We need a large unmanned undersea vehicle for the seabed survey programme. It runs on batteries, swims out from our pier, surveys with sonar and comes home. Our institute's own vehicle group will build, run and mend it, two a year, so they have to be able to work on it at the pier with ordinary hand tools. We already own the sonars: two side arrays with faces 1,300 mm long, curved to suit a round hull of 1,350 mm, and a forward sonar with a front of 480 x 220 mm.

It has to work at 300 m, with everything electrical sealed to IP68. I want at least 2.5 m/s flat out, and two full days of survey at 1.5 m/s. Our charger and spares are 300 V DC, and continuous draw has to stay within 9 kW. It carries up to 500 kg of payload, which we change from above without unplugging the vehicle's own gear. If power or control is lost, or one electronics compartment floods, it must come up by itself and stay findable for a day. The storage bay is 8 m long, 1.5 m wide and 1.7 m high, and the trolley takes 6.5 t, dry, with payload. The crane picks it up with whatever water is still in it, on two slings at up to 45 degrees. Allow 2 g for the snatch.

Aim for 1.5 million euros a vehicle without our sonars. I'd rather spend that on batteries and sensors than on tooling for two hulls. The parts come from a general prototype and fabrication firm with machining, sheet metal, welding, printing and assembly in house, and the usual outside foundries, laminators, moulders, metal spinners, grinders, platers and marine equipment dealers.

## Design

**What the sea and the crane ask**

1. *Loads.* At 300 m the pressure is 3.0 MPa. The side arrays fix the hull at 1,350 mm. At 7 m long, a metre short of the bay, its envelope is about 7.8 m³, so full of water it weighs about 8 t. The forward lift point takes some 55% of that. At 2 g this is 86 kN upward and, on slings at 45 degrees, as much along the hull. I design for 95 kN. For the fins I assume a wave slap of 24 kPa.

**A wet hull with dry housings inside**

2. *Free-flooding fairing.* A pressure hull of full diameter would displace 8 t of sea water, and would have to weigh 8 t to dive. The trolley takes 6.5 t. So the hull floods, and only what must stay dry sits in housings.

3. *Five aluminium vessels.* The battery lies low amidships in a 6061 tube of 914 x 30 mm. Two electronics housings and two ballast tanks share one tube of 508 x 25 mm. The caps' seats thin the battery tube's wall to 26 mm, where hoop stress is 3.0 x 914 / 52 = 53 MPa. The others see 36 MPa. Flat caps are heavier than domed ones, but need no forming tools and take connectors anywhere. The battery cap is 80 mm thick through its spigot and sees about 108 MPa.

4. *Bolted rings and beams.* A load-bearing shell would be lighter, but every opening would weaken it. Instead, 40 mm rings are joined by 60 mm square beams, bulkheads carry nose and tail on round posts, and 6 mm skins screw on. The hull parts at bolted joints with twelve M12 each.

5. *A strut between the lift points.* The nearest main beams lie 56 degrees round from the top, so without a strut the rings would carry the slings' inward pull in bending. A 100 x 40 mm crown beam takes it directly. Over the 1,620 mm between its saddles it buckles at 138 kN with pinned ends, against 95.

**Floating level, and always coming up**

6. *Trim.* 44 foam blocks give lift, some of them high in the bow and just behind the tail joint; steel lies in the keel. Two pumped tanks trim fore and aft. Twelve steel bars on the payload rack come out as the payload gets heavier. I estimate the centre of gravity at 20 mm under the centre of buoyancy with a full payload that fills its bay. That gives about 1,150 N m of righting moment, so 150 N m of propeller torque heels it 7 degrees.

7. *Drop weight.* Pumping the tanks dry needs power, so it can't be the emergency ascent. A steel slab of 240 x 1,280 x 50 mm gives 103 kg of lift when it falls. A flooded electronics housing takes in about 95 kg. Electromagnets would drain the battery all mission, so two permanent magnets of 7 kN each hold the slab, and a pulse in their coils frees it. A watchdog fires one coil of each magnet. A timer with its own cells fires the other. A pin backs the magnets up under the crane at launch, but it is drawn once the vehicle floats and goes back only in the cradle. In the recovery lift the magnets therefore hold alone: 14 kN, against 7.9 that the slab and the flood water on it pull at 2 g. Neither release works above 5 m, but keep people from under the vehicle, as under any lift.

**Drive and steering**

8. *Direct-drive propeller.* With a drag coefficient of 0.2 on 1.43 m², 2.5 m/s takes 0.9 kN, or about 3.5 kW at the shaft at 65% efficiency. At some 360 rpm that is 93 N m. A frameless motor of 150 N m at 450 rpm turns the 760 mm propeller without a gearbox, which would add wear and noise. The motor runs in oil held 0.5 bar above the sea, so its housing needn't resist depth.

9. *Four fins in an X.* On a cross tail, each fin pair steers in one plane only. In an X all four serve both, and three still steer if one sticks. The tips stay within the hull's width, which suits the 1.5 m bay.

10. *Fin actuators.* At 3 m/s a stalled fin of 0.16 m² sees about 750 N, some 80 mm aft of its stock: 60 N m, against 67 rated and 150 peak. The wave slap is the harder case. I allow 4.2 kN, 125 mm aft of the stock, so about 530 N m reaches the size 32 reducer, whose momentary limit is 647. Bending must stay out of the reducer, so the stock has its own two roller bearings. They sit 30 mm apart, and the outer one sees about 32 kN against a static rating of 69. The stock's weakest section, a 37.5 mm circlip groove, reaches about 175 MPa against 205.

**Energy, payload and sensors**

11. *Six battery modules.* Survey takes about 0.8 kW for propulsion and 0.8 kW for services, so 48 hours need some 77 kWh. Six bought modules of 50 V and 20 kWh make both the 300 V bus and 120 kWh.

12. *Payload from above.* The rack stands on two 25 x 80 mm girders. With 500 kg at mid-span they see 37 MPa, or 74 at 2 g. The satellite antenna and beacon sit on the crown beam, so the top panel lifts off with no cable on it.

13. *Nose.* An inner dish carries the larger sensors and the dome itself; only small sensors and lights sit in the dome. The forward sonar plugs in outside and slides in last; until then its opening is the hand hole for the other plugs. Its polyurethane window is thinned to 6 mm before the array.

14. *Cables.* Wet-mate connectors on the housings' caps let sections be unplugged. Each drive gets power and signals in one cable, and two trunks through the foam link the ends. Oil hoses run from three compensators to the fin actuators and the thruster.

**Making two a year**

- Dome, dish and tail cones: spun 5052 sheet. Laminated ones would need moulds, which two hulls can't pay for.
- Skins: laser cut and rolled, so they curve one way only.
- Rings, caps and fins: cut and routed from 6061 plate. Beams and posts: sawn bar.
- Actuator and thruster cases: turned, with critical seats in one chucking where they can be reached.
- Stocks and propeller shaft: 316, with ground journals and seal tracks.
- Propeller blades: investment cast A356, bolted to a turned hub, so one damaged blade can be replaced.
- Tail and stern hatches, antenna post: printed in PA12, whose curves then cost no tooling.
- Foam: routed in slabs of up to 200 mm, half from each side.
- Bought: motors, reducers, bearings, seals, pumps, magnets, connectors, electronics and anodes.

**Assembly and service**

1. Load the battery on its rails, close its tube, and build the midbody round it.
2. Bolt on each band's empty frame, slide its core in and close it with a ring.
3. Add nose and tail frames, then cables, skins, dome and drive module.
4. Fit fins, propeller and panels; hang and pin the drop weight; weigh and trim in water.

The forward housing lifts out with only the skins above and behind it off. Hatches in the tail open on the aft pump, the aft anode and the compensators.

**Check against the brief**

- *Depth 300 m, IP68:* the battery cap sees 108 MPa of 240, and even an endless battery tube would buckle only at 2 x 69,000 / 0.91 x (30 / 914)³ = 5.4 MPa; housings and seals to be tested.
- *2.5 m/s:* torque is there on the drag estimate; to be tested.
- *Two days at 1.5 m/s:* 77 of 120 kWh on estimate; to be tested.
- *300 V:* met, as 6 x 50 V; your charger must also reach the modules' full-charge voltage. *9 kW continuous:* not shown yet. The controller still needs a limit that slows the propeller before the whole draw passes 9 kW. The thruster at its rating takes 7.8 kW and survey services 0.8 kW, but both converters at full load would take at least 6.5 kW.
- *Payload 500 kg from above:* the girders bear it; saddles and screws are to be proof-tested in the lift. The crown beam divides the opening, so the payload must come in two halves, each under 235 mm wide, and the port one must fit round the safety plug's box. At full mass it must also displace at least 165 litres, about four fifths of the bay, or the tanks can't balance it. Please confirm that your payloads allow this; otherwise beam, box or foam must change.
- *Comes up by itself:* only about 8 kg to spare with an electronics housing flooded; to be tested, and the slab lengthened if the housing takes in more, as there is no room to thicken it. A flooded battery housing would be too heavy. Whether it counts as an electronics compartment is for you to say; if so, nearly three times the weight must drop, and room and magnets for that have still to be found.
- *Findable for a day:* missed with an electronics housing flooded. Otherwise 180 Wh at 4 W gives 45 hours, and a separate beacon has its own cells. A flooded control housing takes the backup supply with it, and with either electronics housing flooded the vehicle floats low and tilted. The 95 kg of water, some 1.5 m fore or aft of where the slab hung, pull with 1,400 N m. With the slab gone and a full payload, the centre of gravity lies only some 9 mm low, which leaves about 530 N m to right it. So it hangs at over 60 degrees, with satellite antenna and beacon under water. The beacon must ride in a float on a line, freed by the falling slab. The float's lift, the line's length and its way past the propeller, and the latch between slab and float have still to be worked out, and the release tested.
- *Bay:* length and width met, at about 7.01 of 8 m and 1.36 of 1.5 m over sensors and hatch covers. With the hoist rings' bails folded down, the antenna post reaches 1.53 of 1.7 m, which leaves 170 mm for the trolley. I still need its height; if it is more, the post must come off for storage.
- *6.5 t:* estimated at 5.5 t, and 250 kg more with full payload; to be weighed.
- *Lift:* to be proof-tested. The hoist rings carry about 6.2 t steadily and 2 x 6.2 = 12.4 t in the snatch. M30 rings of 6.3 t would rely on their own safety factor there, so these are M42, rated 12.5 t. With under 1% to spare, the flooded weight must be confirmed before ordering. They pull 74 mm above their lift blocks and 42 mm out from the joint, which puts 55 kN of 70 on each of the lower M16 screws. The crown beam then sees 103 MPa at most and the hull's rings 161, against 240.
- *Hand tools:* met for routine service. Battery and control housing are reached only by parting the hull at a joint, which also takes a crane and cradles. This stays open until you tell me whether the pier allows it; if not, the hull needs larger openings there.
- *Sonars:* the faces fit their openings of 1,304 mm and 535 x 259 mm. Depths, screw holes and the window's thin area of 400 x 130 mm are assumed, and must be checked against the sonars' drawings before panels and nose are cut.
- *1.5 million euros:* not costed. Spinning, rolled skins, shared tubes and bought units serve it.

The model that follows still has the fixed beacon. Please don't release it for building before the floating one is in, since without it you could lose a flooded vehicle.

design.py (build123d, millimetres) builds the pieces and their assembly, and ends with product, the parts list, where each made piece names the folder of its shop programs. Its other words: bodies: what moves as one, the first standing still; joins: how the copies of a body hold; joints: a tree, each at 0 in the pose drawn; after: joints that move first; holds_by: the pair that keeps a setting, or hand, or load; couples: gears, screws, belts and cables; cables: drawn only; order: each copy with the way it comes from, and how far; show: about six seconds of the product at work; stands: false if it is held, hung or bolted down; comes_out: pulls right out; yearly: how many are made in a year; spec: the ratings, loads, sizes and flows of such a product; drives: what moves each axis; tools: tool points with their payload; balances: it walks, flies, swims or balances; tolerances: datums, sizes and fits that matter, by piece. Part 1 of 5:

FILE: design.py
"""Large displacement unmanned undersea vehicle.

A free-flooding fairing on bolted sections: nose, forward band, midbody, aft band and tail.
y runs aft from the nose, x to port, z up. Angles round the hull count from the top toward port.
"""
import math
from contextlib import contextmanager

from build123d import *


# ---- Hull
HULL_R = 675
AXIS_Z = HULL_R
SKIN = 6
SKIN_IN = HULL_R - SKIN
NOSE_END, MID_START, MID_END, TAIL_START, LENGTH = 720, 2040, 3970, 4600, 7000
SEAM, NOSE_SEAM = 1, 6  # from a joint to the edge of a skin
BAND_SEAM = 1185  # round the forward band
NOSE_CORNER, NOSE_SHOULDER = 200, 1000  # radii of the nose's lines
CORNER_STEPS, SHOULDER_STEPS = 16, 11  # the dome's mandrel follows them in straight steps, within 0.5
FLANGE_Y, STERN_Y = 6056, 6680  # ends of tail cone and stern cone
TAIL_OFFSETS = [(675, 4600), (675, 4640), (673, 4690), (668.5, 4740), (661.5, 4790), (652, 4840), (639, 4900), (548, 5300), (448, 5700), (345, FLANGE_Y)]
STERN_OFFSETS = [(344, FLANGE_Y + 2), (253, 6350), (140, STERN_Y)]
SPIN_R = 14  # inside radius of spun corners
TAIL_HOLE, STERN_HOLE = 550, 162

# ---- Frame
RING_R, RING_IN, RING_T = SKIN_IN - 0.3, 560, 40
RING_LEAD = 3  # the chamfer that leads dome and tail cone onto their bulkheads
JOINT_R, JOINT_BOLTS = 590, 12  # M12: 28 kN at most in a flooded 2 g lift, proof 38
BEAM, BEAM_CORNER = 60, 4
BEAM_OUT = 668.2
BEAM_R = BEAM_OUT - BEAM / 2
BEAM_ANGLES = (56.25, 131.25, -131.25, -56.25)
BEAM_SCREW_X = 15
PLATE = 20
BULKHEAD_HOLE, BULKHEAD_HOLE_D = (400, 300), 150
TIE_ROD = (520, 100)
NOSE_POSTS = [(400, 130), (-400, 130), (340, -380), (-340, -380)]
TAIL_POSTS = [(230, 60), (-230, 60), (230, -60), (-230, -60)]
POST_D = 40
LIFT_BLOCK, LIFT_THREAD = (130, 100, 84), 72
LIFT_TOP = 660
LIFT_SCREWS = [(x, z) for x in (-44, 44) for z in (582, 628)]  # M16 through both rings of a joint: 55 kN at most in a flooded 2 g lift on slings at 45 degrees, proof 70
CROWN_BEAM, CROWN_TOP = (100, 40), 666  # the strut between the lift points takes that lift's pull along the hull: 95 kN at 103 MPa at most, with 161 MPa in the rings
CROWN_FREE = 18.75  # degrees from the top to a lift joint's nearest skin screws, which are left with 7 kN at most, against 8.4
ACCESS_D, LIFT_OUT_W = 20, 230  # holes over the caps' screws; the slot by which a housing's connectors leave its saddles
LIFT_Y = (MID_START - RING_T - LIFT_BLOCK[2] / 2, MID_END + RING_T + LIFT_BLOCK[2] / 2)

# ---- Skin screws and fittings
MID_ROW = [a for k in range(48) if (a := 3.75 + 7.5 * k - 180) not in BEAM_ANGLES and abs(a) >= CROWN_FREE]
BAND_ROW = [11.25 + 22.5 * k - 180 for k in range(16)]
LIFT_ROW = [math.copysign(max(abs(a), CROWN_FREE), a) for a in BAND_ROW]
NOSE_ROW = [(k + 0.5) * 360 / 28 for k in range(28)]
EDGE_ANGLE, EDGE_ROW = 1.35, (2540, 3005, 3470)  # along the panels' long edges
FITTING_ANGLES = (30, -30)  # tag line eyes and docking studs
POST_Y, POST_SIZE, POST_FOOT, POST_SCREW_Y = 1380, (56, 130, 180), (60, 190, 10), 80
ANTENNA_HOLE = 30  # passes the plug of the antenna's lead
SHELL_EDGE = 3  # degrees from the level seam of a band's two halves to their screws in a saddle
BUTT_STRAP, BUTT_SCREW, BUTT_ANGLES = (80, 7), (22, 1.9), (90, -90, 0, 180)  # under the forward band's seam
OVAL_Y, OVAL_A, OVAL, OVAL_CORNER = 1535, 70, (260, 15), 80  # the cover in the forward band's port side
SEA_PORT = (1530, 100, 70)  # y, angle, diameter
BLEED_D, NOSE_BLEED_Y = 10, 592  # each bay lets its air out at the top and its water at the bottom
BLEEDS, TAIL_BLEED_Y = [(790, 0), (1820, 0), (1820, 180), (1940, 180), (4545, 0), (4545, 180)], 4665
TOP_HATCHES = [(y, side * a) for y, row in ((2535, (17, 40)), (3585, (15, 29.3, 38.3))) for a in row for side in (1, -1)]
TOP_OPENING, TOP_HATCH, TOP_HATCH_SCREW_Y = (400, 7.6), (396, 5.9), 160  # length, degrees
TAB, TAB_Y, TAB_SCREW_Y = (100, 5.9), 180, 215  # one under each end of a top hatch, which bears a kneeling man at 130 MPa; 260 x 89 stay open
SIDE_HATCH_Y, SIDE_HATCH_A, SIDE_OPENING = 3065, 71.25, (1230, 19.5)
SIDE_HATCH, SIDE_HATCH_DROP = (1224, 18.3), 0.35  # the wider gap at its top vents the bay
TRUNK_ANGLES, TRUNK, TRUNK_R = (SIDE_HATCH_A, -SIDE_HATCH_A), (100, 590, 12), 612  # the cable trunks that side hatches and oval cover open: width, floor, corner
TRUNK_DIP, TRUNK_DIP_R = (50, 522, 12), 540  # where a trunk passes under a joint's rings
ARRAY_Y, ARRAY_A, ARRAY_FACE, ARRAY_BACK = 3250, 99, (1300, 21), 610
RAIL_Y, RAIL_A, RAIL, RAIL_SCREW_Y = 2740, 135, (24, 1040, 12), (-480, 0, 480)
PUCK_Y, PUCK_OPENING, BEACON_Y, BEACON_HOLE = 2970, (90, 7.6, 41), 2640, 40
TOP_VENT_Y, TOP_VENT_A, TOP_VENT = 3220, 13.5, (50, 6)
WELL_Y, WELL_A, WELL = 3350, 5, (240, 9.4)

# ---- Nose
DISH_Y, DISH_T, DISH_HOLE, DISH_RIM_Y, DISH_PLAY = 318, 10, 200, 392, 0.2
WINDOW, WINDOW_Z, WINDOW_T = (530, 254), 185, 32
WINDOW_SCREWS = [(220, -95), (-220, -95), (170, 70), (-170, 70)]
WINDOW_HOLE, WINDOW_SEAT, WINDOW_SINK = 8, 14, 8  # the polyurethane grows 1 at its outer screws
WINDOW_PANE, WINDOW_POCKET, WINDOW_POCKET_Z = 6, (400, 130, 20), 170  # before the array the window is thin, and as fast as sea water: it loses under 1 dB there and back
WINDOW_GAP, WINDOW_FLOOD = 2, (20, 4)  # the water between pane and array; the groove that lets it in and the air out
PANE, PANE_Z, PANE_Y, PANE_LEAN, PANE_T = (120, 82), 372, 11, 16.5, 8
SLOT, SLOT_Z, SLOT_SCREW = (310, 42), -97, (200, -85)
SLOT_DRAIN, SLOT_DRAIN_AT = (80, 30), (65, -118)  # a notch in the slot's lower edge
NOSE_GROOVE, NOSE_GROOVE_END = (44, 16), 603  # width and depth; it runs out so far to each side
LINER_H, LINER_BACK, LINER_END_Y = 60, 26, DISH_Y - 2  # the liner that is the groove's floor: height, depth of its back
LINER_PLAY, LINER_INSET, GLUE = 0.3, 1.2, 0.05  # its flanges are upright, and so stand in from the dome's round sides
STRIP_CLAMP = (50, 28, 12)
NOSE_VENTS = [(side * x, z) for x, z in ((322, -91), (217, -164), (217, -270)) for side in (1, -1)]
NOSE_BLEEDS = [(95, 42), (-95, 42), (-30, -446)]
GAUGE_Z, GAUGE_SCREWS = -262, [(97, -205), (-97, -205), (0, -305)]
DIMPLE = (296, -212)
SCREW_STATION, POD_STATION, CHIN_STATION, PROBE_STATION = 364, 203, 153, 104  # aft of the nose's face
STROBE_STATION, BLANK_STATION, LAMP_STATION, COVER_STATION = 265, 140, 36, 505
MODEM_A, SONAR_A, PROBE_A, COVER_A, LAMP_A = -29.5, 145, 63.5, 62, 177
BOW_EYE_ANGLES = (900 / 7, -900 / 7, 180)  # midway between two screws of the row
EYE_BOSS, EYE_BOSS_FLANGE, EYE_BOSS_GAP = 22, (40, 10), 0.35  # the gap is the dish's hollow under the flange
POD_DEPTH, PROBE_DEPTH = 22, 42
MODEM_D, MODEM_T, MODEM_CIRCLE = 160, 18, 130
DOCKING_SONAR_D, ALTIMETER_D = 140, 100
NOSE_PORTS = [(MODEM_A, 547, 168, 87), (SONAR_A, 548, 148, 76), (-SONAR_A, 548, 148, 76), (180, 520, 108, 62)]  # as seen from ahead: angle, radius, width, height
PROBE_SLOT, PROBE_Y, PROBE_SCREW_Y = (398, 578, 30), 20, 78  # the slot as seen from ahead: from and to a radius, and its width
COVER, COVER_CORNER, COVER_GAP = (270, 105), 14, 1.5
COVER_LAP, COVER_FLANGE, SWITCH, SWITCH_DEPTH = 20, 4, (16, 25), 3  # its flange behind the dome; the switch in its back
MOUNT_FOOT, MOUNT_SCREW_R = 400, (425, 485)
SONAR_SCREWS, SONAR_EAR = [(x, WINDOW_Z + z) for x in (-252, 252) for z in (-75, 75)], 10  # reached from ahead, past the sonar's sides
CAMERA_SCREWS = [(-35, PANE_Z), (35, PANE_Z)]
JUNCTION_Z, JUNCTION = -200, (260, 120, 90)
JUNCTION_SCREWS = [(-100, JUNCTION_Z), (100, JUNCTION_Z)]

# ---- Pressure housings and tanks, rated 300 m
SPIGOT, SPIGOT_PLAY = 30, 0.3
GROOVES, GROOVE_W, GROOVE_DEPTH = (6, 17.5), 6.5, 3.85
SEAT_STOCK, SEAT_LEAD, SEAT_LEAD_ANGLE = 4, 4, 30  # a seat cleans up a tube that is 4 out of true, and the racks' discs stay as far off its raw bore
VESSEL_D, VESSEL_WALL, VESSEL_FLANGE, VESSEL_L, VESSEL_Z = 508, 25, 30, 800, 275
VESSEL_SEAT = VESSEL_D - 2 * (VESSEL_WALL - SEAT_STOCK)
VESSEL_CIRCLE, VESSEL_SCREWS, VESSEL_MOUNT, VESSEL_OPENING = 487, 8, 430, 380  # M10 of A4-80: 19 kN each when a tank's relief valve opens, proof 35
FORE_VESSEL_Y, AFT_VESSEL_Y = 1066, 4130
HOUSING_PORTS = [(x, y) for y in (110, 30) for x in (-90, 0, 90)]
POWER_PORT = 4  # which of these is M24
TEST_PORT = (0, -35)  # lets air by while a cap is fitted, and takes the vacuum test
TANK_PORTS = [(0, 120), (0, -120)]
PIPE_D, PIPE_WALL, PIPE_BEND, PIPE_SOCKET, PIPE_TURN_Y = 14, 1.5, 42, 12, (950, 5080)  # rigid, for it has the sea outside and the tank's air within
DISC_T, DISC_SCREWS = 10, [(135, 135), (-135, 135), (70, -180), (-70, -180)]
SHELF, SHELF_Y, SHELF_SCREW_X = (380, 650, 20), -104, (-165, -55, 55, 165)  # its milled end is drawn to the disc, and the disc to the wet cap, on thermal paste
SHELF_WAY, RACK_SHOE_TOP, RACK_SHOE_T = (0, -290), -160, 20
END_UNIT, END_UNIT_Y, END_UNIT_SCREW_X = (320, 60), 290, 170
LEAK_PROBE, LEAK_SCREW_X, LEAK_HEIGHT = (40, 16, 10), 12, 17  # over the floor of its housing
BAYS = [(x, y) for y in (135, -135) for x in (95, -95)]  # the last two lie by the cap that cools the shelf
UNIT, UNIT_SCREW_X, UNIT_SCREW_Y = (170, 240), 65, 110
UNIT_SCREWS = [(x, y) for x in (-UNIT_SCREW_X, UNIT_SCREW_X) for y in (-UNIT_SCREW_Y, UNIT_SCREW_Y)]
BOARD, BOARD_T, BOARD_LIFT = (110, 90), 1.6, 10
BOARD_SCREWS = [(x, y) for x in (-50, 50) for y in (-40, 40)]
BOARD_PLUGS, BOARD_PLUG_H = [*[(x, y) for y in (-35, 35) for x in (-25, 25)], (0, 35)], 7
BATTERY_D, BATTERY_WALL, BATTERY_FLANGE, BATTERY_L = 914, 30, 50, 1600
BATTERY_SEAT = BATTERY_D - 2 * (BATTERY_WALL - SEAT_STOCK)
BATTERY_Y, BATTERY_Z = 2205, -90
BATTERY_CIRCLE, BATTERY_SCREWS, BATTERY_MOUNT, BATTERY_OPENING = 888, 8, 800, 720
BATTERY_PORTS = [(x, 310) for x in (-90, 0, 90)]  # the middle one is M24
BATTERY_RAIL, BATTERY_RAIL_AT = (60, 30, 1406), (200, -325)
BATTERY_DISC_T, BATTERY_DISC_REACH = 12, 50  # a screw so far to each side of a rail: a jolt of 2 g aft gives 75 MPa in the disc and 8 kN in a screw
BATTERY_DISC_SCREWS = [(side * x, y) for side in (1, -1) for x, y in ((330, 150), *[(BATTERY_RAIL_AT[0] + way * BATTERY_DISC_REACH, BATTERY_RAIL_AT[1]) for way in (1, -1)])]
SHOE_STATIONS, SHOE_T, SHOE_PLAY = (275, 703, 1131), 40, 0.1  # the shoes are trimmed to the bore as measured
MODULE_T, MODULE_PITCH, MODULES, MODULE_FIRST, CONTACTOR_T = 210, 214, 6, 125, 100
MODULE_STATIONS = [MODULE_FIRST + k * MODULE_PITCH for k in range(MODULES)]
CONTACTOR_STATION = 1353
MODULE_TOP, TERMINAL_X = 250, 160

# ---- Flooded equipment
RACK_W, RACK_Z, RACK_SCREW_X = 560, 385, (-220, 0, 220)
GIRDER, GIRDER_X, GIRDER_SCREW_Y = (25, 80), 265, (-630, -210, 210, 630)
PAYLOAD_BAR, PAYLOAD_BAR_X, PAYLOAD_BARS, PAYLOAD_ROD_Y = (40, 760, 60), 262, 3, 300  # 149 kg in the sea; they come out as a payload gets heavier
CANISTER_D, CANISTER_L, CANISTER_X, CANISTER_Y, CANISTER_SCREW_Y = 220, 860, 130, 2720, 445
PLUG_BOX_X, PLUG_BOX_SCREW_Y = 82, 85
KEEL_W, KEEL_T, KEEL_Z, KEEL_SCREW_X = 240, 25, -574, 40
DROP_Y, DROP_WEIGHT = 3005, (240, 1280, 50)  # 103 kg in the sea; a flooded electronics housing takes in 95
MAGNET, MAGNET_Y, MAGNET_PLUG_X = (230, 38), 450, 40  # the two hold 14 kN; in a 2 g lift the weight and the flood water that stands on it pull 7.9
LUG, LUG_CORNER, LUG_PLAY, LUG_SCREW_Y = (60, 60, 86), 6, 1.2, 16  # on the weight's centre of gravity, so that it can't bind
SAFING_D, SAFING_HOLE, SAFING_PAST, SAFING_SLOT = 16, 16.5, 15, (60, 14)  # the pin ends past the weight's far face; its way through the belly panel
SAFING_TIP, SAFING_SHOULDER, SAFING_BALL = -DROP_WEIGHT[0] / 2 - SAFING_PAST, (22, 4), (6, 1.2)  # the ball's diameter, and how far it stands out
DEPTH_SWITCH_D, DEPTH_SWITCH_Y = 40, 680
TIMER, TIMER_Y, TIMER_SCREW_Y = (120, 140, 34), -170, 40
MAGNET_PAD, MAGNET_GAP = (11, 40, 2), 1.7  # a squeezed rubber washer lets each magnet lie flat while the keel bar bends
NAV_PLATE, NAV_Z, NAV_SCREW_X, DVL_Y, DVL_CIRCLE = (600, 256), -440, 270, 915, 140
PUMP_AT, PUMP_SCREWS = (400, -100), [(x, y) for x in (-70, 70) for y in (-90, 90)]
PUMP_PORT = (0, -125, 36)
PUMP_LEAD_Z, PUMP_WAY_D = 62, 60
TRIM_T, TRIM_PLATES, TRIM_X, TRIM_TOP, TRIM_RODS = 40, 7, (105, 400), -445, [(170, -500), (265, -475)]
FOAM_T, FOAM_R, FOAM_FLOOR = 200, 660, -625
NOSE_FOAM_R, NOSE_FOAM_T, DISH_VENT_R = 548, 176, 561
ROOT_FOAM_Y, ROOT_FOAM_R = 4830, 570
ARCH_T, ARCH_FLOOR = 180, 100
BOW_FOAM_X, BOW_FOAM_FLOOR, BOW_FOAM_STEP = 185, 20, (440, 85)  # the step clears the pump's plug and lead
TAIL_FOAM_Y, TAIL_FOAM_R = 5220, (492, 448, 402, 344)
FOAM_CORE = 190
JOINT_FOAM_R, JOINT_FOAM_SILL, JOINT_FOAM_SLOT = RING_IN - 2, 170, 120

# ---- Fins
TAIL_PLATE_R, TAIL_PLATE_HOLE, TAIL_PLATE_CIRCLE = 330, 170, 600
FIN_ANGLES = (45, 135, -135, -45)
CASE_D, CASE_FLAT, CASE_SCREWS = 160, 74, [(x, z) for x in (-20, 20) for z in (-22, -48)]
CASE_DOWELS = [(0, -8), (0, -62)]  # they take the fin's moment
STOCK_Y = FLANGE_Y + PLATE + CASE_FLAT
FIN_CHORD, FIN_THICK, FIN_LEAD, FIN_TIP, FIN_RAKE, FIN_LAND = 480, 48, 130, 635, 4, 332
FIN_ROOT = [(-FIN_LEAD - 1, 362), (-24, FIN_LAND), (24, FIN_LAND), (60, 304), (FIN_CHORD - FIN_LEAD + 1, 208)]
FIN_PINS, FIN_PIN_L, STOCK_END, STOCK_SLOT = (400, 445), 45, 470, 44  # the two pins shear at 770 N m
FIN_ANODE, FIN_ANODE_AT = (40, 8), (30, 320)  # under each tip plate
TIP_T, TIP_CORNER, TIP_SCREW_Y = 8, (66, 450), (-60, 60, 180)  # each tip plate sweeps back to a corner on the side of the level fin
STABILISER_T, STABILISER_R, STABILISER_ROOT = 40, 12, (5250, 6042)
STABILISER_EDGE = [(5330, 490), (5500, 556), (6290, 556), (6290, 440), (5960, 330)]  # y and radius; both ends run into the hull
STABILISER_CORNERS = (200, 80, 40)
STABILISER_SCREW_Y = (5580, 5760, 5880, 5970)
TAIL_HATCH, TAIL_HATCH_Y, TAIL_HATCH_A = (220, 280), 4762, 99  # over the aft pump with its strainer, and over the anode: length and width
STERN_HATCH, STERN_HATCH_Y = (130, 110), 6165  # over each compensator
HATCH_CORNER, HATCH_LAP, HATCH_T, HATCH_PITCH = 20, 18, 4, 90  # their covers lie on the cones
FIN_RANGE = 25

# ---- Fin actuator. z runs inward from the seat of the reducer's circular spline.
# A wave slap of 24 kPa puts 4.2 kN on a fin, and 530 N m on its stock; the reducer bears 647 for a moment.
SPLINE_SEAT = 178  # from the hull's axis
RATIO = 100
SPLINE_D, SPLINE_W, SPLINE_CIRCLE, SPLINE_SCREWS, SPLINE_PITCH_D = 110, 14, 100, 12, 81.3
CUP_Z, CUP_BOSS, CUP_BOSS_T, CUP_BORE, CUP_CIRCLE, CUP_SCREWS = -23.8, 52, 6.5, 26, 40, 8
CUP_ROOM, CUP_ROOM_Z, CLAMP_T = 86, -27, 3
SHIM = 0.2  # with it the cup's eight M5 carry 780 N m, without it 240
WAVE_TOP, WAVE_HUB, WAVE_BORE, WAVE_KEY = 20.2, 31.4, 14, (5, 5, 14, 3)
STOCK_SPIGOT, STOCK_TAPER, STOCK_FLANGE = 36, 15, 50  # bending and twist of the slap give 160 MPa in the spigot and 170 under the seals, against 205
STOCK_BEARING, STOCK_BEARING_Z = (40, 68, 21), (-61, -91)
STOCK_GRIP, STOCK_SEAT_GRIP = 0.015, 0.03  # m5, and the tight part of N7: the two fits take up the rollers' clearance, so that the reducer's cup stays centred under the fin's load
STOCK_SEAL, STOCK_SEAL_Z, CASE_END = (38, 52, 7), (-110, -105), -117  # the seals' heels; the room between them is open to the sea
STOCK_VENT_D, CASE_NOSE_R = 3, 33
CASE_FACE, CASE_PILOT, CASE_CIRCLE, CASE_BOLTS = 16, 120, 132, 6
MOTOR_FLANGE_D, MOTOR_FLANGE_TOP, MOTOR_CASE_D, MOTOR_CASE_END = 144, 30, 120, 85
FIN_CAP_PILOT, FIN_CAP_CIRCLE, FIN_CAP_END = 96, 108, 105
FIN_MOTOR, FIN_STACK_Z = (70, 51, 40, 18, 5), 36  # outside, air gap, bore, stack, end winding
ROTOR_BEARING, ROTOR_BEARING_Z, ROTOR_SHOULDERS = (17, 26, 5), (24, 63), (9.7, 11.75)  # 6803; radii of the shaft's shoulders and the case's
SEAT_GRIP, JOURNAL_GRIP, THIN_GRIP = 0.01, 0.01, 0.006  # a thin outer ring in aluminium, on K6; an inner ring on k6; a thin one on k5
BEARING_PLATE_D, BEARING_PLATE_TOP, DRIVE_CIRCLE, DRIVE_Z = 88, 71, 79, 75
ROD_Z = (-30, 70)
OIL_PORT_Z, FILL_PORT_Z, BLEED_PORT_R = -10, -32, 28  # an actuator is filled through its case with the cap up, until oil runs from the cap's plug
OIL_WAY_D, OIL_WAY_R = 6, 22

# ---- Thruster. z runs aft from the front bell's face.
THRUSTER_Y, THRUSTER_POST_R, THRUSTER_POST_D = 6300, 135, 30
THRUSTER_D, THRUSTER_PILOT, THRUSTER_CIRCLE, THRUSTER_BOLTS = 250, 212, 231, 8
BELL_D, HOUSING_Z, AFT_BELL_FLANGE = 296, (25, 300), 318
MAIN_MOTOR, MAIN_STACK_Z = (210, 160, 60, 170, 23), 75
FRONT_BEARING, FRONT_BEARING_Z = (40, 80, 18), 27  # 6208
FLOAT_PLAY = 0.02  # its outer ring slides in an H7 seat
AFT_BEARING, AFT_BEARING_Z = (50, 90, 20), (305, 325)  # 6210
SHAFT_SEAL, SHAFT_SEAL_Z, SHAFT_VENT_D = (48, 62, 8), (363, 371), 6.5  # the seals' heels; the room between them is open to the sea
STERN_FACE = STERN_Y - SKIN - THRUSTER_Y
STERN_CIRCLE, BELL_PORT_R = 182, 88
HOUSING_FLAT, HOUSING_PLUG_Z, KEY_HOLE = 123.5, (60, 262), 25  # a bleed plug over each end winding and a drain under it; a socket reaches them through the stern cone
RETAINER_D, RETAINER_T, RETAINER_CIRCLE, END_PLAY = 130, 6, 112, 0.2
ROTOR_KEY, PROP_KEY = (18, 11, 70, 7), (12, 8, 50, 5)  # DIN 6885: width, height, length, depth in the shaft
HUB_Z, HUB_D, HUB_L, HUB_WEB, HUB_BORE = 390, 240, 100, 30, 40
POCKET_W, POCKET_R, POCKET_PLAY, BLADE_SCREWS = 100, 45, 0.5, [(-26, 80), (26, 80)]
BLADES, PROP_PITCH = 3, 540  # 3.1 m/s at 450 rpm and 130 N m; 1.5 m/s at 220 rpm and 700 W
BLADE_ROWS = [(106, 80, 28), (170, 120, 20), (240, 122, 15), (310, 98, 10), (355, 66, 7), (380, 30, 4)]  # radius, chord, thickness; 42 MPa at the root at 300 N m
BLADE_FILLET = 3
TAIL_ANODE, TAIL_ANODE_SCREW_X = (53, 30, 30), 22  # radii and length
SPINNER_L = LENGTH - THRUSTER_Y - HUB_Z - HUB_L - TAIL_ANODE[2]
COMPENSATOR_R, COMPENSATOR_SCREW_X, COMPENSATOR_ANGLES = 208, 25, (0, 180, 90)  # for the upper fins, the lower fins and the thruster

# ---- Metric threads: pitch, clearance hole, cap head
THREAD = {3: (0.5, 3.4, 5.5), 4: (0.7, 4.5, 7), 5: (0.8, 5.5, 8.5), 6: (1, 6.6, 10), 8: (1.25, 9, 13), 10: (1.5, 11, 16), 12: (1.75, 13.5, 18), 16: (2, 17.5, 24), 24: (3, 26, 36)}
SUNK_HEAD = 2.24  # ISO 10642, times the thread
PLUG_L, SMALL_PLUG_L, SLEEVE_L, STEM_L = 75, 40, 25, 35
SOCKET, TAIL_L = (12, 12), 85  # the socket that ends a sensor's stem; a connector's tail, which reaches through its cap

ON, UNDER = [(Align.CENTER, Align.CENTER, z) for z in (Align.MIN, Align.MAX)]
FLIP = Rot(180, 0, 0)


# ======================================================================== Places and lines

def ahead(y, x=0, z=0):
    """A station across the hull with its own z forward and its own y up."""
    return Pos(x, y, z) * Rot(90, 0, 0)


def astern(y, x=0, z=0):
    """The same with z aft."""
    return ahead(y, x, z) * Rot(0, 180, 0)


def radial(y, angle, r=HULL_R):
    """A place round the hull with z outward and y aft."""
    return Rot(0, angle, 0) * Pos(0, y, r)


def polar(r, angle):
    return r * math.sin(math.radians(angle)), r * math.cos(math.radians(angle))


def rim(r, angle, z):
    """A place on a plate's edge with z outward."""
    return Rot(0, 0, -angle) * Pos(0, r, z) * Rot(-90, 0, 0)


def circle(d, count, start=0):
    return [polar(d / 2, start + 360 * k / count) for k in range(count)]


def both(x, y):
    return [(x, y), (-x, y)]


def tops(points, z):
    return [Pos(x, y, z) for x, y in points]


def bottoms(points, z=0):
    return [Pos(x, y, z) * FLIP for x, y in points]


def beside(line, distance):
    """The polyline that runs at that distance on the left of a line."""
    normals = [Vector(p[1] - q[1], q[0] - p[0]).normalized() for p, q in zip(line, line[1:])]
    mitres = [(a + b) / (1 + a.dot(b)) for a, b in zip([normals[0], *normals], [*normals, normals[-1]])]
    return [(p[0] + distance * m.X, p[1] + distance * m.Y) for p, m in zip(line, mitres)]


def bend(before, corner, after, radius, steps=5):
    """Points round a corner of a polyline."""
    a, b = [(Vector(*p) - Vector(*corner)).normalized() for p in (before, after)]
    half = math.acos(a.dot(b)) / 2
    centre = Vector(*corner) + (a + b).normalized() * (radius / math.sin(half))
    start = Vector(*corner) + a * (radius / math.tan(half)) - centre
    turn = math.copysign(180 - 2 * math.degrees(half), b.cross(a).Z)
    return [tuple(centre + start.rotate(Axis.Z, turn * k / steps))[:2] for k in range(steps + 1)]


def eased(points, size=0.5):
    """A closed (r, z) profile, counter-clockwise, with its outside corners chamfered; a third number sets a corner's own chamfer."""
    out = []
    for before, (r, z, *own), after in zip([points[-1], *points], points, [*points[1:], points[0]]):
        a, b = [(Vector(*p[:2]) - Vector(r, z)).normalized() for p in (before, after)]
        c = own[0] if own else size
        sharp = r > 0 and c > 0 and b.cross(a).Z > 0.99
        out += [(r + way.X * c, z + way.Y * c) for way in (a, b)] if sharp else [(r, z)]
    return out


def radius_at(line, y):
    (r0, y0), (r1, y1) = next((p, q) for p, q in zip(line, line[1:]) if p[1] <= y <= q[1])
    return r0 + (r1 - r0) * (y - y0) / (y1 - y0)


def on_line(line, y, angle, depth=0):
    """A place on a hull line with z along its outward normal."""
    slope = math.degrees(math.atan2(radius_at(line, y + 0.1) - radius_at(line, y - 0.1), 0.2))
    return radial(y, angle, radius_at(line, y)) * Rot(slope, 0, 0) * Pos(0, 0, -depth)


def on_corner(lean, depth=0):
    """The (radius, y) of the nose's corner where its normal leans so many degrees off the axis."""
    out, fore = polar(NOSE_CORNER - depth, lean)
    return FACE_R + out, NOSE_CORNER - fore


# Hull lines are (radius, y) from fore to aft, with the inside on their left.
SKIRT_Y = NOSE_END - RING_T
CORNER_TURN = math.degrees(math.acos((SKIRT_Y - NOSE_CORNER) / (NOSE_SHOULDER - NOSE_CORNER)))
FACE_R = HULL_R - NOSE_SHOULDER + polar(NOSE_SHOULDER - NOSE_CORNER, CORNER_TURN)[0]
CORNER_LINE = [on_corner(CORNER_TURN * k / CORNER_STEPS) for k in range(CORNER_STEPS)]
SHOULDER_LINE = [(HULL_R - NOSE_SHOULDER + out, SKIRT_Y - fore) for k in range(SHOULDER_STEPS, -1, -1) for fore, out in [polar(NOSE_SHOULDER, (90 - CORNER_TURN) * k / SHOULDER_STEPS)]]
NOSE_LINE = [(0, 0), *CORNER_LINE, *SHOULDER_LINE, (HULL_R, NOSE_END - SEAM)]
TAIL_LINE = [(HULL_R, TAIL_START + SEAM), *TAIL_OFFSETS[1:-1], *bend(*TAIL_OFFSETS[-2:], (0, FLANGE_Y), SPIN_R + SKIN), (TAIL_HOLE / 2, FLANGE_Y)]
STERN_LINE = [*STERN_OFFSETS[:-1], *bend(*STERN_OFFSETS[-2:], (0, STERN_Y), SPIN_R + SKIN), (STERN_HOLE / 2, STERN_Y)]


def station_at(r):
    """How far the nose has fallen back at a radius."""
    return radius_at([p[::-1] for p in NOSE_LINE], r)


def on_nose(y, angle, depth=0):
    return on_line(NOSE_LINE[1:], y, angle, depth)


def on_face(x, z):
    """A place on the nose, given as seen from ahead."""
    r = math.hypot(x, z)
    return ahead(0, x, z) if r <= FACE_R else on_nose(station_at(r), math.degrees(math.atan2(x, z)))


DISH_SEAT, DISH_BEND = SKIN + DISH_PLAY, 3 * DISH_T
SCREW_STEP = next((p, q) for p, q in zip(NOSE_LINE, NOSE_LINE[1:]) if q[1] > SCREW_STATION)
DISH_CORNER, DISH_RIM = [(r0 + (r1 - r0) * (y - y0) / (y1 - y0), y) for (r0, y0), (r1, y1) in [beside(SCREW_STEP, DISH_SEAT)] for y in (DISH_Y, DISH_RIM_Y)]
DISH_LINE = [(DISH_HOLE / 2, DISH_Y), *bend((0, DISH_Y), DISH_CORNER, DISH_RIM, DISH_BEND), DISH_RIM]
NOSE_SCREWS = [on_nose(SCREW_STATION, a) for a in NOSE_ROW]
BOW_EYES = [on_nose(SCREW_STATION, a) for a in BOW_EYE_ANGLES]
MOUNT_ANGLES = (MODEM_A, SONAR_A, -SONAR_A, 180, PROBE_A)
COVER_AT, SWITCH_AT = radial(COVER_STATION, COVER_A, 0), on_nose(COVER_STATION, COVER_A, SWITCH_DEPTH)
STROBE_AT, LAMP_AT = on_nose(STROBE_STATION, 0), on_nose(LAMP_STATION, LAMP_A)
PANE_AT = ahead(PANE_Y, 0, PANE_Z) * Rot(-PANE_LEAN, 0, 0)
BLANK_AT = on_nose(BLANK_STATION, 0)  # a spare sensor port under the strobe
TAG_EYES = [[radial(y, a) for a in FITTING_ANGLES] for y in (FORE_VESSEL_Y - PLATE / 2, TAIL_START - RING_T / 2)]
STUDS = [[radial(y, a) for a in FITTING_ANGLES] for y in (MID_START - RING_T / 2, MID_END + RING_T / 2)]
SADDLE_Y = (FORE_VESSEL_Y - PLATE / 2, FORE_VESSEL_Y + VESSEL_L + PLATE / 2, AFT_VESSEL_Y - PLATE / 2)
EDGE_ANGLES = [side * 90 + way * SHELL_EDGE for side in (1, -1) for way in (1, -1)]
RING_ROWS = {NOSE_END + RING_T / 2: BAND_ROW, MID_START - RING_T / 2: LIFT_ROW, MID_END + RING_T / 2: LIFT_ROW, TAIL_START - RING_T / 2: BAND_ROW}
BAND_SCREWS = [radial(y, a) for y, row in RING_ROWS.items() for a in row] + [radial(y, a) for y in SADDLE_Y for a in EDGE_ANGLES]
SHELL_SPANS = {"bow": (NOSE_END + NOSE_SEAM, BAND_SEAM - SEAM), "forward": (BAND_SEAM + SEAM, MID_START - SEAM), "aft": (MID_END + SEAM, TAIL_START - SEAM)}
BUTT_PLACES = [radial(BAND_SEAM, a, 0) for a in BUTT_ANGLES]
BUTT_HOLES = [radial(fore * BUTT_SCREW[0], side * BUTT_SCREW[1]) for fore in (1, -1) for side in (1, -1)]  # about the strap's middle
BUTT_SCREWS = [at * hole for at in BUTT_PLACES for hole in BUTT_HOLES]
OVAL_AT = radial(OVAL_Y, OVAL_A, 0)
OVAL_SCREWS = [radial(side * y, side * a) for y, a in ((112, 0), (0, 5.8)) for side in (1, -1)]  # about the cover's middle
OVAL_FRAME_SCREWS = [radial(side * y, side * a) for y, a in ((147, 0), (50, 8.9), (-50, 8.9)) for side in (1, -1)]
TAB_PLACES = [radial(y, a, 0) * Rot(0, 0, turn) * Pos(0, TAB_Y) for y, a in TOP_HATCHES for turn in (0, 180)]
TAB_SCREWS = [radial(y + side * TAB_SCREW_Y, a) for y, a in TOP_HATCHES for side in (1, -1)]
TAIL_SCREWS = [radial(TAIL_START + RING_T / 2, a) for a in BAND_ROW]
POST_SCREWS = [radial(POST_Y + side * POST_SCREW_Y, 0) for side in (1, -1)]
SIDE_HATCH_SCREWS = [radial(y, a) for y in (-560, -280, 0, 280, 560) for a in (-7.9, 7.9)]  # about the hatch's middle
ARRAY_SCREWS = [radial(y, a) for y in (-480, -160, 160, 480) for a in (-11.7, 11.7)]  # about the array's middle
ARRAY_HOLE = 7  # ISO 273 coarse, for the scatter of a long bought unit
STABILISER_SCREWS = [on_line(TAIL_LINE, y, 0) for y in STABILISER_SCREW_Y]
STERN_SCREWS = circle(STERN_CIRCLE, 8)
TAIL_PLATE_SCREWS = circle(TAIL_PLATE_CIRCLE, 12)
JOINT_SCREWS = circle(2 * JOINT_R, JOINT_BOLTS, 180 / JOINT_BOLTS)
BEAM_SCREWS = [tuple((Rot(0, 0, -a) * Pos(x, BEAM_R)).position)[:2] for a in BEAM_ANGLES for x in (-BEAM_SCREW_X, BEAM_SCREW_X)]
CROWN_SCREWS = both(BEAM_SCREW_X, CROWN_TOP - CROWN_BEAM[1] / 2)
PUMP_HOLES = [(side * (PUMP_AT[0] + x), PUMP_AT[1] + y) for x, y in PUMP_SCREWS for side in (1, -1)]
BEAM_SPANS = {"Forward beam": (NOSE_END, MID_START), "Midbody beam": (MID_START, MID_END), "Aft beam": (MID_END, TAIL_START)}
SADDLE_STATIONS = {"Forward beam": SADDLE_Y[:2], "Midbody beam": (BATTERY_Y - PLATE / 2, BATTERY_Y + BATTERY_L + PLATE / 2), "Aft beam": SADDLE_Y[2:]}
CROWN_SADDLE_SCREWS = [radial(y, 0, CROWN_TOP) for y in SADDLE_STATIONS["Midbody beam"]]
PUCK_AT, BEACON_AT = [radial(y, 0, CROWN_TOP) for y in (PUCK_Y, BEACON_Y)]
PANELS = {"top": (-56.25, 56.25), "port": (56.25, 131.25), "belly": (131.25, 228.75), "starboard": (-131.25, -56.25)}


def panel_screws(panel):
    first, last = PANELS[panel]
    ends = [radial(y, a) for y in (MID_START + RING_T / 2, MID_END - RING_T / 2) for a in MID_ROW if 0 < (a - first) % 360 < last - first]
    return ends + [radial(y, a) for y in EDGE_ROW for a in (first + EDGE_ANGLE, last - EDGE_ANGLE)]


def on_shell(span, side, places):
    """Those of the places that lie on the upper (side 1) or lower (side -1) half of a band."""
    first, last = SHELL_SPANS[span]
    return [at for at in places if first < at.position.Y < last and side * at.position.Z > 0]


def actuator_at(angle):
    return radial(STOCK_Y, angle, SPLINE_SEAT) * Rot(0, 180, 0)


# ======================================================================== Features

def section(profile, plane=Plane.XZ):
    with BuildSketch(plane) as sketch:
        with BuildLine():
            Polyline(*profile, close=True)
        make_face()
    return sketch.sketch


def cutter(kind, *wall):
    """A hole's room, from the (radius, z) points of its wall; its mouth is on z = 0."""
    room = Solid.revolve(Face(Wire.make_polygon([(*polar(r, 40), z) for r, z in [(0, 1), *wall]])), 360, Axis.Z)
    room.label = kind
    return room


def drilled(d, depth, kind="plain"):
    """A blind hole that ends in the drill's point."""
    return cutter(kind, (d / 2, 1), (d / 2, -depth), (0, -depth - 0.3 * d))


def led_in(d, depth):
    """The same with a chamfer at its mouth."""
    return cutter("countersink", (d / 2 + 1.5, 1), (d / 2, -0.5), (d / 2, -depth), (0, -depth - 0.3 * d))


def tapped(m, depth):
    """A blind thread, drilled three pitches deeper."""
    core, end = (m - THREAD[m][0]) / 2, depth + 3 * THREAD[m][0]
    return cutter("thread", (m / 2, 1), (m / 2, -depth), (core, -depth), (core, -end), (0, -end - 0.6 * core))


def through(d, depth, kind="plain"):
    return cutter(kind, (d / 2, 1), (d / 2, -depth - 1), (0, -depth - 1))


def threaded(m, depth):
    return through(m, depth, "thread")


def clear(m, depth):
    return through(THREAD[m][1], depth, "clear")


def sunk(m, depth, d=None):
    hole, head = (d or THREAD[m][1]) / 2, SUNK_HEAD * m / 2
    return cutter("countersink", (head + 1, 1), (hole, hole - head), (hole, -depth - 1), (0, -depth - 1))


def counterbored(m, depth, sink, d=None, seat=None):
    hole, head = (d or THREAD[m][1]) / 2, (seat or THREAD[m][2] + 2) / 2
    return cutter("counterbore", (head, 1), (head, -sink), (hole, -sink), (hole, -depth - 1), (0, -depth - 1))


def port(m, thread, depth):
    """A thread for a fitting, with its core hole right through."""
    core = (m - THREAD[m][0]) / 2
    return cutter("thread", (m / 2, 1), (m / 2, -thread), (core, -thread), (core, -depth - 1), (0, -depth - 1))


def holes(tool, places):
    with Locations(*places):
        add(tool, mode=Mode.SUBTRACT)


def pockets(points, shape, *sizes):
    with Locations(*points):
        shape(*sizes, mode=Mode.SUBTRACT)


def arc_section(half, outer, thick):
    """A skin's section, so many degrees to each side of the top."""
    with BuildSketch(Plane.XZ) as sketch:
        with BuildLine():
            arcs = [CenterArc((0, 0), r, 90 - half, 2 * half) for r in (outer, outer - thick)]
            for end in (0, 1):
                Line(arcs[0] @ end, arcs[1] @ end)
        make_face()
    return sketch.sketch


def opening(length, degrees, corner=12):
    """An opening in a rolled skin, whose long edges point at the hull's axis."""
    side = [(z * math.tan(math.radians(degrees / 2)), z) for z in (HULL_R - 35, HULL_R + 10)]
    with BuildPart() as tool:
        extrude(section(side + [(-x, z) for x, z in side[::-1]]), length / 2, both=True)
        fillet(tool.edges().group_by(Axis.Z)[1], corner)
    return tool.part


def foil(chord, thick, edge):
    """Half of a NACA four-digit section with a blunt trailing edge, as (along, across) from the nose."""
    shares = [(1 - math.cos(math.pi * k / 12)) / 2 for k in range(13)]
    return [(chord * s, 5 * (thick - 0.3 * edge) * (0.2969 * s**0.5 - 0.126 * s - 0.3516 * s**2 + 0.2843 * s**3 - 0.1036 * s**4) + edge / 2 * s) for s in shares]


# ======================================================================== Nose

def nose_section(depth):
    """Half of the level cut through all that lies deeper than so far under the nose's face."""
    return section([*beside(NOSE_LINE, depth), (0, NOSE_END - SEAM)], Plane.XY)


def nose_layer(first, last):
    """The nose between two depths."""
    with BuildPart() as layer:
        revolve(section(beside(NOSE_LINE, first) + beside(NOSE_LINE, last)[::-1], Plane.XY), Axis.Y)
    return layer.part


def cover_way(lap=0):
    """Straight out from the hull's axis."""
    with BuildPart() as way:
        with BuildSketch(Plane(COVER_AT)):
            RectangleRounded(COVER[0] + 2 * lap, COVER[1] + 2 * lap, COVER_CORNER + lap)
        extrude(amount=HULL_R)
    return way.part


def make_nose_dome():
    openings = [*face_openings(), *cheek_openings()]
    with BuildPart() as dome:
        add(nose_layer(0, SKIN))
        for sketch in openings:
            extrude(ahead(SKIRT_Y) * sketch, SKIRT_Y + 1, mode=Mode.SUBTRACT)
        add(cover_way(), mode=Mode.SUBTRACT)
        holes(sunk(6, SKIN), NOSE_SCREWS + [on_face(*p) for p in GAUGE_SCREWS])
        holes(clear(12, SKIN), BOW_EYES)
        holes(clear(8, SKIN), [on_face(*p) for p in both(*SLOT_SCREW) + NOSE_BLEEDS])
        holes(through(14, SKIN), [on_face(*p) for p in NOSE_VENTS])
        holes(through(BLEED_D, SKIN), [on_nose(NOSE_BLEED_Y, a) for a in (0, 180)])
        holes(clear(16, SKIN), [STROBE_AT, LAMP_AT, on_face(0, GAUGE_Z), on_face(*DIMPLE)])
        holes(threaded(10, SKIN), [BLANK_AT])
    return dome.part


def face_openings():
    """Outlines as seen from ahead: sonar window, camera pane, light slot and groove."""
    slot = Pos(0, SLOT_Z) * RectangleRounded(*SLOT, 7) + Pos(*SLOT_DRAIN_AT) * RectangleRounded(*SLOT_DRAIN, 7)
    return [Pos(0, WINDOW_Z) * RectangleRounded(WINDOW[0] + 5, WINDOW[1] + 5, 14), Pos(0, PANE_Z) * RectangleRounded(PANE[0] + 6, PANE[1] + 4, 7), slot,
            RectangleRounded(2 * (NOSE_GROOVE_END + 8), NOSE_GROOVE[0], 9)]


def cheek_openings():
    """Outlines as seen from ahead: the probe's slot and the ports of the transducers."""
    first, last, slot = PROBE_SLOT
    ports = [Rot(0, 0, -a) * Pos(0, r) * Ellipse(wide / 2, high / 2) for a, r, wide, high in NOSE_PORTS]
    return [Rot(0, 0, -PROBE_A) * Pos(0, (first + last) / 2) * SlotOverall(last - first, slot, rotation=90), *ports]


def make_nose_dish():  # carries the nose's sensors and the dome
    feet = [polar(r, a) for a in MOUNT_ANGLES for r in MOUNT_SCREW_R]
    with BuildPart() as dish:
        revolve(section(DISH_LINE + beside(DISH_LINE, DISH_T)[::-1], Plane.XY), Axis.Y)
        holes(threaded(6, DISH_T), [at * Pos(0, 0, -SKIN) for at in NOSE_SCREWS])
        holes(through(EYE_BOSS, DISH_T, "ream"), [at * Pos(0, 0, -SKIN) for at in BOW_EYES])
        holes(threaded(8, DISH_T), [ahead(DISH_Y, *p) for p in SONAR_SCREWS])
        holes(sunk(8, DISH_T), [astern(DISH_Y + DISH_T, *p) for p in feet + CAMERA_SCREWS + JUNCTION_SCREWS])
        holes(sunk(12, DISH_T), [ahead(DISH_Y, *p) for p in NOSE_POSTS])
        holes(through(25, DISH_T), [ahead(DISH_Y, *polar(DISH_VENT_R, a)) for a in (0, COVER_A + 8, -100, 163, -163)])  # flood and vent
    return dish.part


def make_eye_boss():  # the thread of a bow eye, pressed into the dish from behind
    r, (flange, thick) = (EYE_BOSS + 0.05) / 2, EYE_BOSS_FLANGE
    with BuildPart() as boss:
        revolve(section(eased([(0, -thick), (flange / 2, -thick), (flange / 2, 0), (r, 0), (r, DISH_T), (0, DISH_T)])), Axis.Z)
        holes(threaded(12, DISH_T + thick), [Pos(0, 0, DISH_T)])
    return boss.part


def post(d, length, m):
    with BuildPart() as bar:
        Cylinder(d / 2, length, align=ON)
        holes(tapped(m, 2.5 * m), [Pos(0, 0, length), FLIP])
    return bar.part


def make_nose_post():
    return post(POST_D, SKIRT_Y - DISH_Y - DISH_T, 12)


def make_sonar_window():
    with BuildPart() as window:
        revolve(nose_section(0), Axis.Y)
        with BuildSketch(Plane.XZ):
            with Locations((0, WINDOW_Z)):
                RectangleRounded(*WINDOW, 12)
        extrude(amount=-WINDOW_T, mode=Mode.INTERSECT)
        with BuildSketch(Plane.XZ.offset(-WINDOW_T)):
            with Locations((0, WINDOW_POCKET_Z)):
                RectangleRounded(*WINDOW_POCKET)
        extrude(amount=WINDOW_T - WINDOW_PANE, mode=Mode.SUBTRACT)
        with Locations(ahead(WINDOW_T, 0, WINDOW_Z)):
            Box(WINDOW_FLOOD[0], WINDOW[1], WINDOW_FLOOD[1], align=ON, mode=Mode.SUBTRACT)
        holes(counterbored(6, WINDOW_T, WINDOW_SINK, WINDOW_HOLE, WINDOW_SEAT), [ahead(0, x, WINDOW_Z + z) for x, z in WINDOW_SCREWS])
    return window.part


def make_camera_pane():
    with BuildPart() as pane:
        with BuildSketch():
            RectangleRounded(*PANE, 5)
        extrude(amount=PANE_T)
    return pane.part

def groove_floor():
    """Half of the level cut under the groove's floor, which keeps its depth round the corner and then runs straight out to the dome's face."""
    deep = NOSE_GROOVE[1]
    end = NOSE_GROOVE_END, station_at(NOSE_GROOVE_END)
    leave = math.degrees(math.atan2(end[0] - FACE_R, NOSE_CORNER - end[1]) - math.acos((NOSE_CORNER - deep) / math.dist(end, (FACE_R, NOSE_CORNER))))
    with BuildSketch() as half:
        with BuildLine():
            ThreePointArc(*[on_corner(lean, deep) for lean in (0, leave / 2, leave)])
            Polyline(on_corner(leave, deep), end, (NOSE_GROOVE_END, LINER_END_Y), (0, LINER_END_Y), (0, deep), (FACE_R, deep))
        make_face()
    return half.sketch


def make_groove_liner():
    web, back, floor, face = NOSE_GROOVE[0] - 2 * LINER_PLAY, nose_section(LINER_BACK), groove_floor(), nose_section(SKIN + GLUE)
    with BuildPart() as liner:
        with BuildSketch():
            add(floor)
            add(back, mode=Mode.SUBTRACT)
            mirror(about=Plane.YZ)
        extrude(amount=web / 2, both=True)
        with BuildSketch(Plane.XY.offset(web / 2), Plane.XY.offset(-LINER_H / 2)):
            add(Pos(-LINER_INSET, 0) * face)
            Rectangle(HULL_R, LINER_END_Y, align=(Align.MIN, Align.MIN), mode=Mode.INTERSECT)
            add(back, mode=Mode.SUBTRACT)
            mirror(about=Plane.YZ)
        extrude(amount=(LINER_H - web) / 2, dir=(0, 0, 1))
        holes(threaded(5, LINER_BACK - NOSE_GROOVE[1]), [ahead(NOSE_GROOVE[1])])
    return liner.part


def make_strip_clamp():
    with BuildPart() as clamp:
        with BuildSketch():
            RectangleRounded(*STRIP_CLAMP[:2], 5)
        extrude(amount=STRIP_CLAMP[2])
        holes(sunk(5, STRIP_CLAMP[2]), [Pos(0, 0, STRIP_CLAMP[2])])
    return clamp.part


def make_slot_fitting():
    """Lies behind the dome's face; its bar shows in the slot."""
    with BuildPart() as fitting:
        Box(2 * SLOT_SCREW[0] + 40, 64, 16, align=UNDER)
        with BuildSketch():
            RectangleRounded(SLOT[0] - 8, SLOT[1] - 8, 4)
        extrude(amount=3)
        holes(threaded(8, 16), tops(both(SLOT_SCREW[0], SLOT_SCREW[1] - SLOT_Z), 0))
        holes(threaded(16, 19), [Pos(0, 0, 3)])
    return fitting.part


def make_gauge_plate():
    points = [(x, z - GAUGE_Z) for x, z in GAUGE_SCREWS]
    with BuildPart() as plate:
        with BuildSketch() as sketch:
            Polygon((-125, 70), (-125, 50), (-22, -52), (22, -52), (125, 50), (125, 70), align=None)
            fillet(sketch.vertices(), 6)
        extrude(amount=DISC_T)
        holes(threaded(6, DISC_T), tops(points, DISC_T))
        holes(threaded(16, DISC_T), [Pos(0, 0, DISC_T)])
    return plate.part


def make_modem_disc():
    with BuildPart() as disc:
        revolve(section(eased([(24, 0), (MODEM_D / 2, 0), (MODEM_D / 2, MODEM_T, 2), (24, MODEM_T, 1)])), Axis.Z)
        holes(sunk(5, MODEM_T), tops(circle(MODEM_CIRCLE, 6), MODEM_T))
    return disc.part


def mount(station, depth, first, last, width, middle, screws, stem_hole):
    """A bracket from the dish to a seat under the dome, drawn at the top of the hull."""
    seat = on_nose(station, 0, depth)
    fore, aft, fore_back, aft_back = [(p.Y, p.Z) for z in (0, -20) for y in (first, last) for p in [(seat * Pos(0, y, z)).position]]
    with BuildPart() as bracket:
        throat = (DISH_Y - 16, aft_back[1])
        with BuildSketch(Plane.YZ) as side:
            Polygon(fore, fore_back, aft_back, throat, (DISH_Y - 16, MOUNT_FOOT), (DISH_Y, MOUNT_FOOT), (DISH_Y, aft[1]), aft, align=None)
            fillet([side.vertices().sort_by_distance((*p, 0))[0] for p in (aft_back, throat)], 9)
        extrude(amount=width / 2, both=True)
        holes(threaded(8, 16), [astern(DISH_Y, 0, r) for r in MOUNT_SCREW_R])
        holes(stem_hole, [seat * Pos(0, middle)])
        if screws:
            holes(threaded(5, 20), [seat * Pos(*p) for p in screws])
    return bracket.part


def make_pod_mount():
    return mount(POD_STATION, POD_DEPTH, -75, 75, 150, 0, circle(MODEM_CIRCLE, 6), threaded(16, 20))


def make_chin_mount():
    return mount(CHIN_STATION, POD_DEPTH, -55, 55, 110, 0, [], threaded(16, 20))


def make_probe_mount():
    return mount(PROBE_STATION, PROBE_DEPTH, PROBE_Y - 90, PROBE_Y + 90, 60, PROBE_Y, [(0, PROBE_Y + side * PROBE_SCREW_Y) for side in (1, -1)], through(14, 20))


def make_switch_cover():
    """Flush in the port cheek, and bonded by its flange from inside; a magnet held on it works the stop switch in its back."""
    (d, long), under = SWITCH, SKIN + 2 * GLUE
    face, flange = nose_layer(0, under) & cover_way(-COVER_GAP), nose_layer(under, under + COVER_FLANGE) & cover_way(COVER_LAP)
    with BuildPart() as cover:
        add([face, flange])
        with Locations(SWITCH_AT):
            Cylinder(d / 2 + 5, long - 6, align=UNDER)
            Cylinder(d / 2 + GLUE, long, align=UNDER, mode=Mode.SUBTRACT)
    return cover.part


# ======================================================================== Frame
# Rings have their joint face on z = 0 and their section on the +z side.

def dowel_holes():
    holes(through(12, RING_T, "ream"), bottoms(both(JOINT_R, 0)))


def ring():
    with BuildPart() as plate:
        Cylinder(RING_R, RING_T, align=ON)
        Hole(RING_IN)
        holes(sunk(12, RING_T), bottoms(BEAM_SCREWS))
        dowel_holes()
    return plate.part


def make_band_ring():
    with BuildPart() as plate:
        add(ring())
        holes(threaded(12, RING_T), tops(JOINT_SCREWS, RING_T))
        holes(tapped(6, 16), [rim(RING_R, a, RING_T / 2) for a in BAND_ROW])
        holes(tapped(12, 24), [rim(RING_R, a, RING_T / 2) for a in FITTING_ANGLES])
    return plate.part


def make_lift_ring():
    """Ends a band toward the midbody."""
    with BuildPart() as plate:
        add(ring())
        holes(clear(12, RING_T), tops(JOINT_SCREWS, RING_T))
        holes(clear(16, RING_T), tops(LIFT_SCREWS, RING_T))
        holes(tapped(6, 16), [rim(RING_R, a, RING_T / 2) for a in LIFT_ROW])
        holes(tapped(10, 20), [rim(RING_R, a, RING_T / 2) for a in FITTING_ANGLES])
    return plate.part


def make_midbody_ring():
    with BuildPart() as plate:
        add(ring())
        holes(threaded(12, RING_T), bottoms(JOINT_SCREWS))
        holes(threaded(16, RING_T), bottoms(LIFT_SCREWS))
        holes(sunk(12, RING_T), bottoms(CROWN_SCREWS))
        holes(tapped(6, 16), [rim(RING_R, a, RING_T / 2) for a in MID_ROW])
    return plate.part


def make_end_bulkhead():
    """Starts the nose and the tail; at the tail the two aft vessels pass through its bores, which catch them in a shock."""
    with BuildPart() as plate:
        with BuildSketch():
            Circle(RING_R)
            pockets([(0, VESSEL_Z), (0, -VESSEL_Z)], Circle, VESSEL_D / 2 + 2)
            pockets(both(*BULKHEAD_HOLE), Circle, BULKHEAD_HOLE_D / 2)
        extrude(amount=RING_T)
        chamfer(plate.edges().group_by(Axis.Z)[-1].sort_by(SortBy.LENGTH)[-1], RING_LEAD)
        holes(clear(12, RING_T), tops(JOINT_SCREWS, RING_T))
        holes(tapped(6, 16), [rim(RING_R, a, RING_T / 2) for a in BAND_ROW])
        holes(sunk(12, RING_T), bottoms(NOSE_POSTS + TAIL_POSTS))
        holes(tapped(8, 20), tops(PUMP_HOLES, RING_T))
        dowel_holes()
    return plate.part


def beam(name):
    start, end = BEAM_SPANS[name]
    start, length = start + RING_T, end - start - 2 * RING_T
    with BuildPart() as bar:
        with BuildSketch():
            RectangleRounded(BEAM, BEAM, BEAM_CORNER)
        extrude(amount=length)
        holes(tapped(12, 28), tops(both(BEAM_SCREW_X, 0), length) + bottoms(both(BEAM_SCREW_X, 0)))
        holes(sunk(10, BEAM), [rim(BEAM / 2, 0, y - start) for y in SADDLE_STATIONS[name]])
        if name == "Midbody beam":
            holes(tapped(6, 16), [Pos(0, -BEAM_R) * rim(BEAM_OUT + 0.2, a, y - start) for y in EDGE_ROW for a in (-EDGE_ANGLE, EDGE_ANGLE)])
    return bar.part


def make_forward_beam():
    return beam("Forward beam")


def make_midbody_beam():
    return beam("Midbody beam")


def make_aft_beam():
    return beam("Aft beam")


def make_crown_beam():
    """Drawn where it lies in the hull. It carries antenna and beacon, so that the top panel is a payload door with no cable on it."""
    (wide, thick), first, last = CROWN_BEAM, MID_START + RING_T, MID_END - RING_T
    with BuildPart() as bar:
        with Locations((0, (first + last) / 2, CROWN_TOP)):
            Box(wide, last - first, thick, align=UNDER)
        holes(tapped(12, 28), [end(y, *p) for end, y in ((ahead, first), (astern, last)) for p in CROWN_SCREWS])
        holes(sunk(10, thick), CROWN_SADDLE_SCREWS)
        holes(threaded(16, thick), [PUCK_AT, BEACON_AT])
    return bar.part


def notches(angles, width, floor, corner):
    """Open toward the skin."""
    with Locations(*[Rot(0, 0, -a) * Pos(0, floor + 60) for a in angles]):
        RectangleRounded(width, 120, corner, mode=Mode.SUBTRACT)


def array_notches():
    notches((ARRAY_A, -ARRAY_A), 320, ARRAY_BACK - 25, 14)


def saddle_holes():
    holes(tapped(10, 24), [rim(BEAM_OUT - BEAM, a, PLATE / 2) for a in BEAM_ANGLES])
    holes(clear(12, PLATE), tops(both(*TIE_ROD), PLATE))


VESSEL_MOUNTS = [(x, y + z) for z in (VESSEL_Z, -VESSEL_Z) for x, y in circle(VESSEL_MOUNT, 4, 45)]
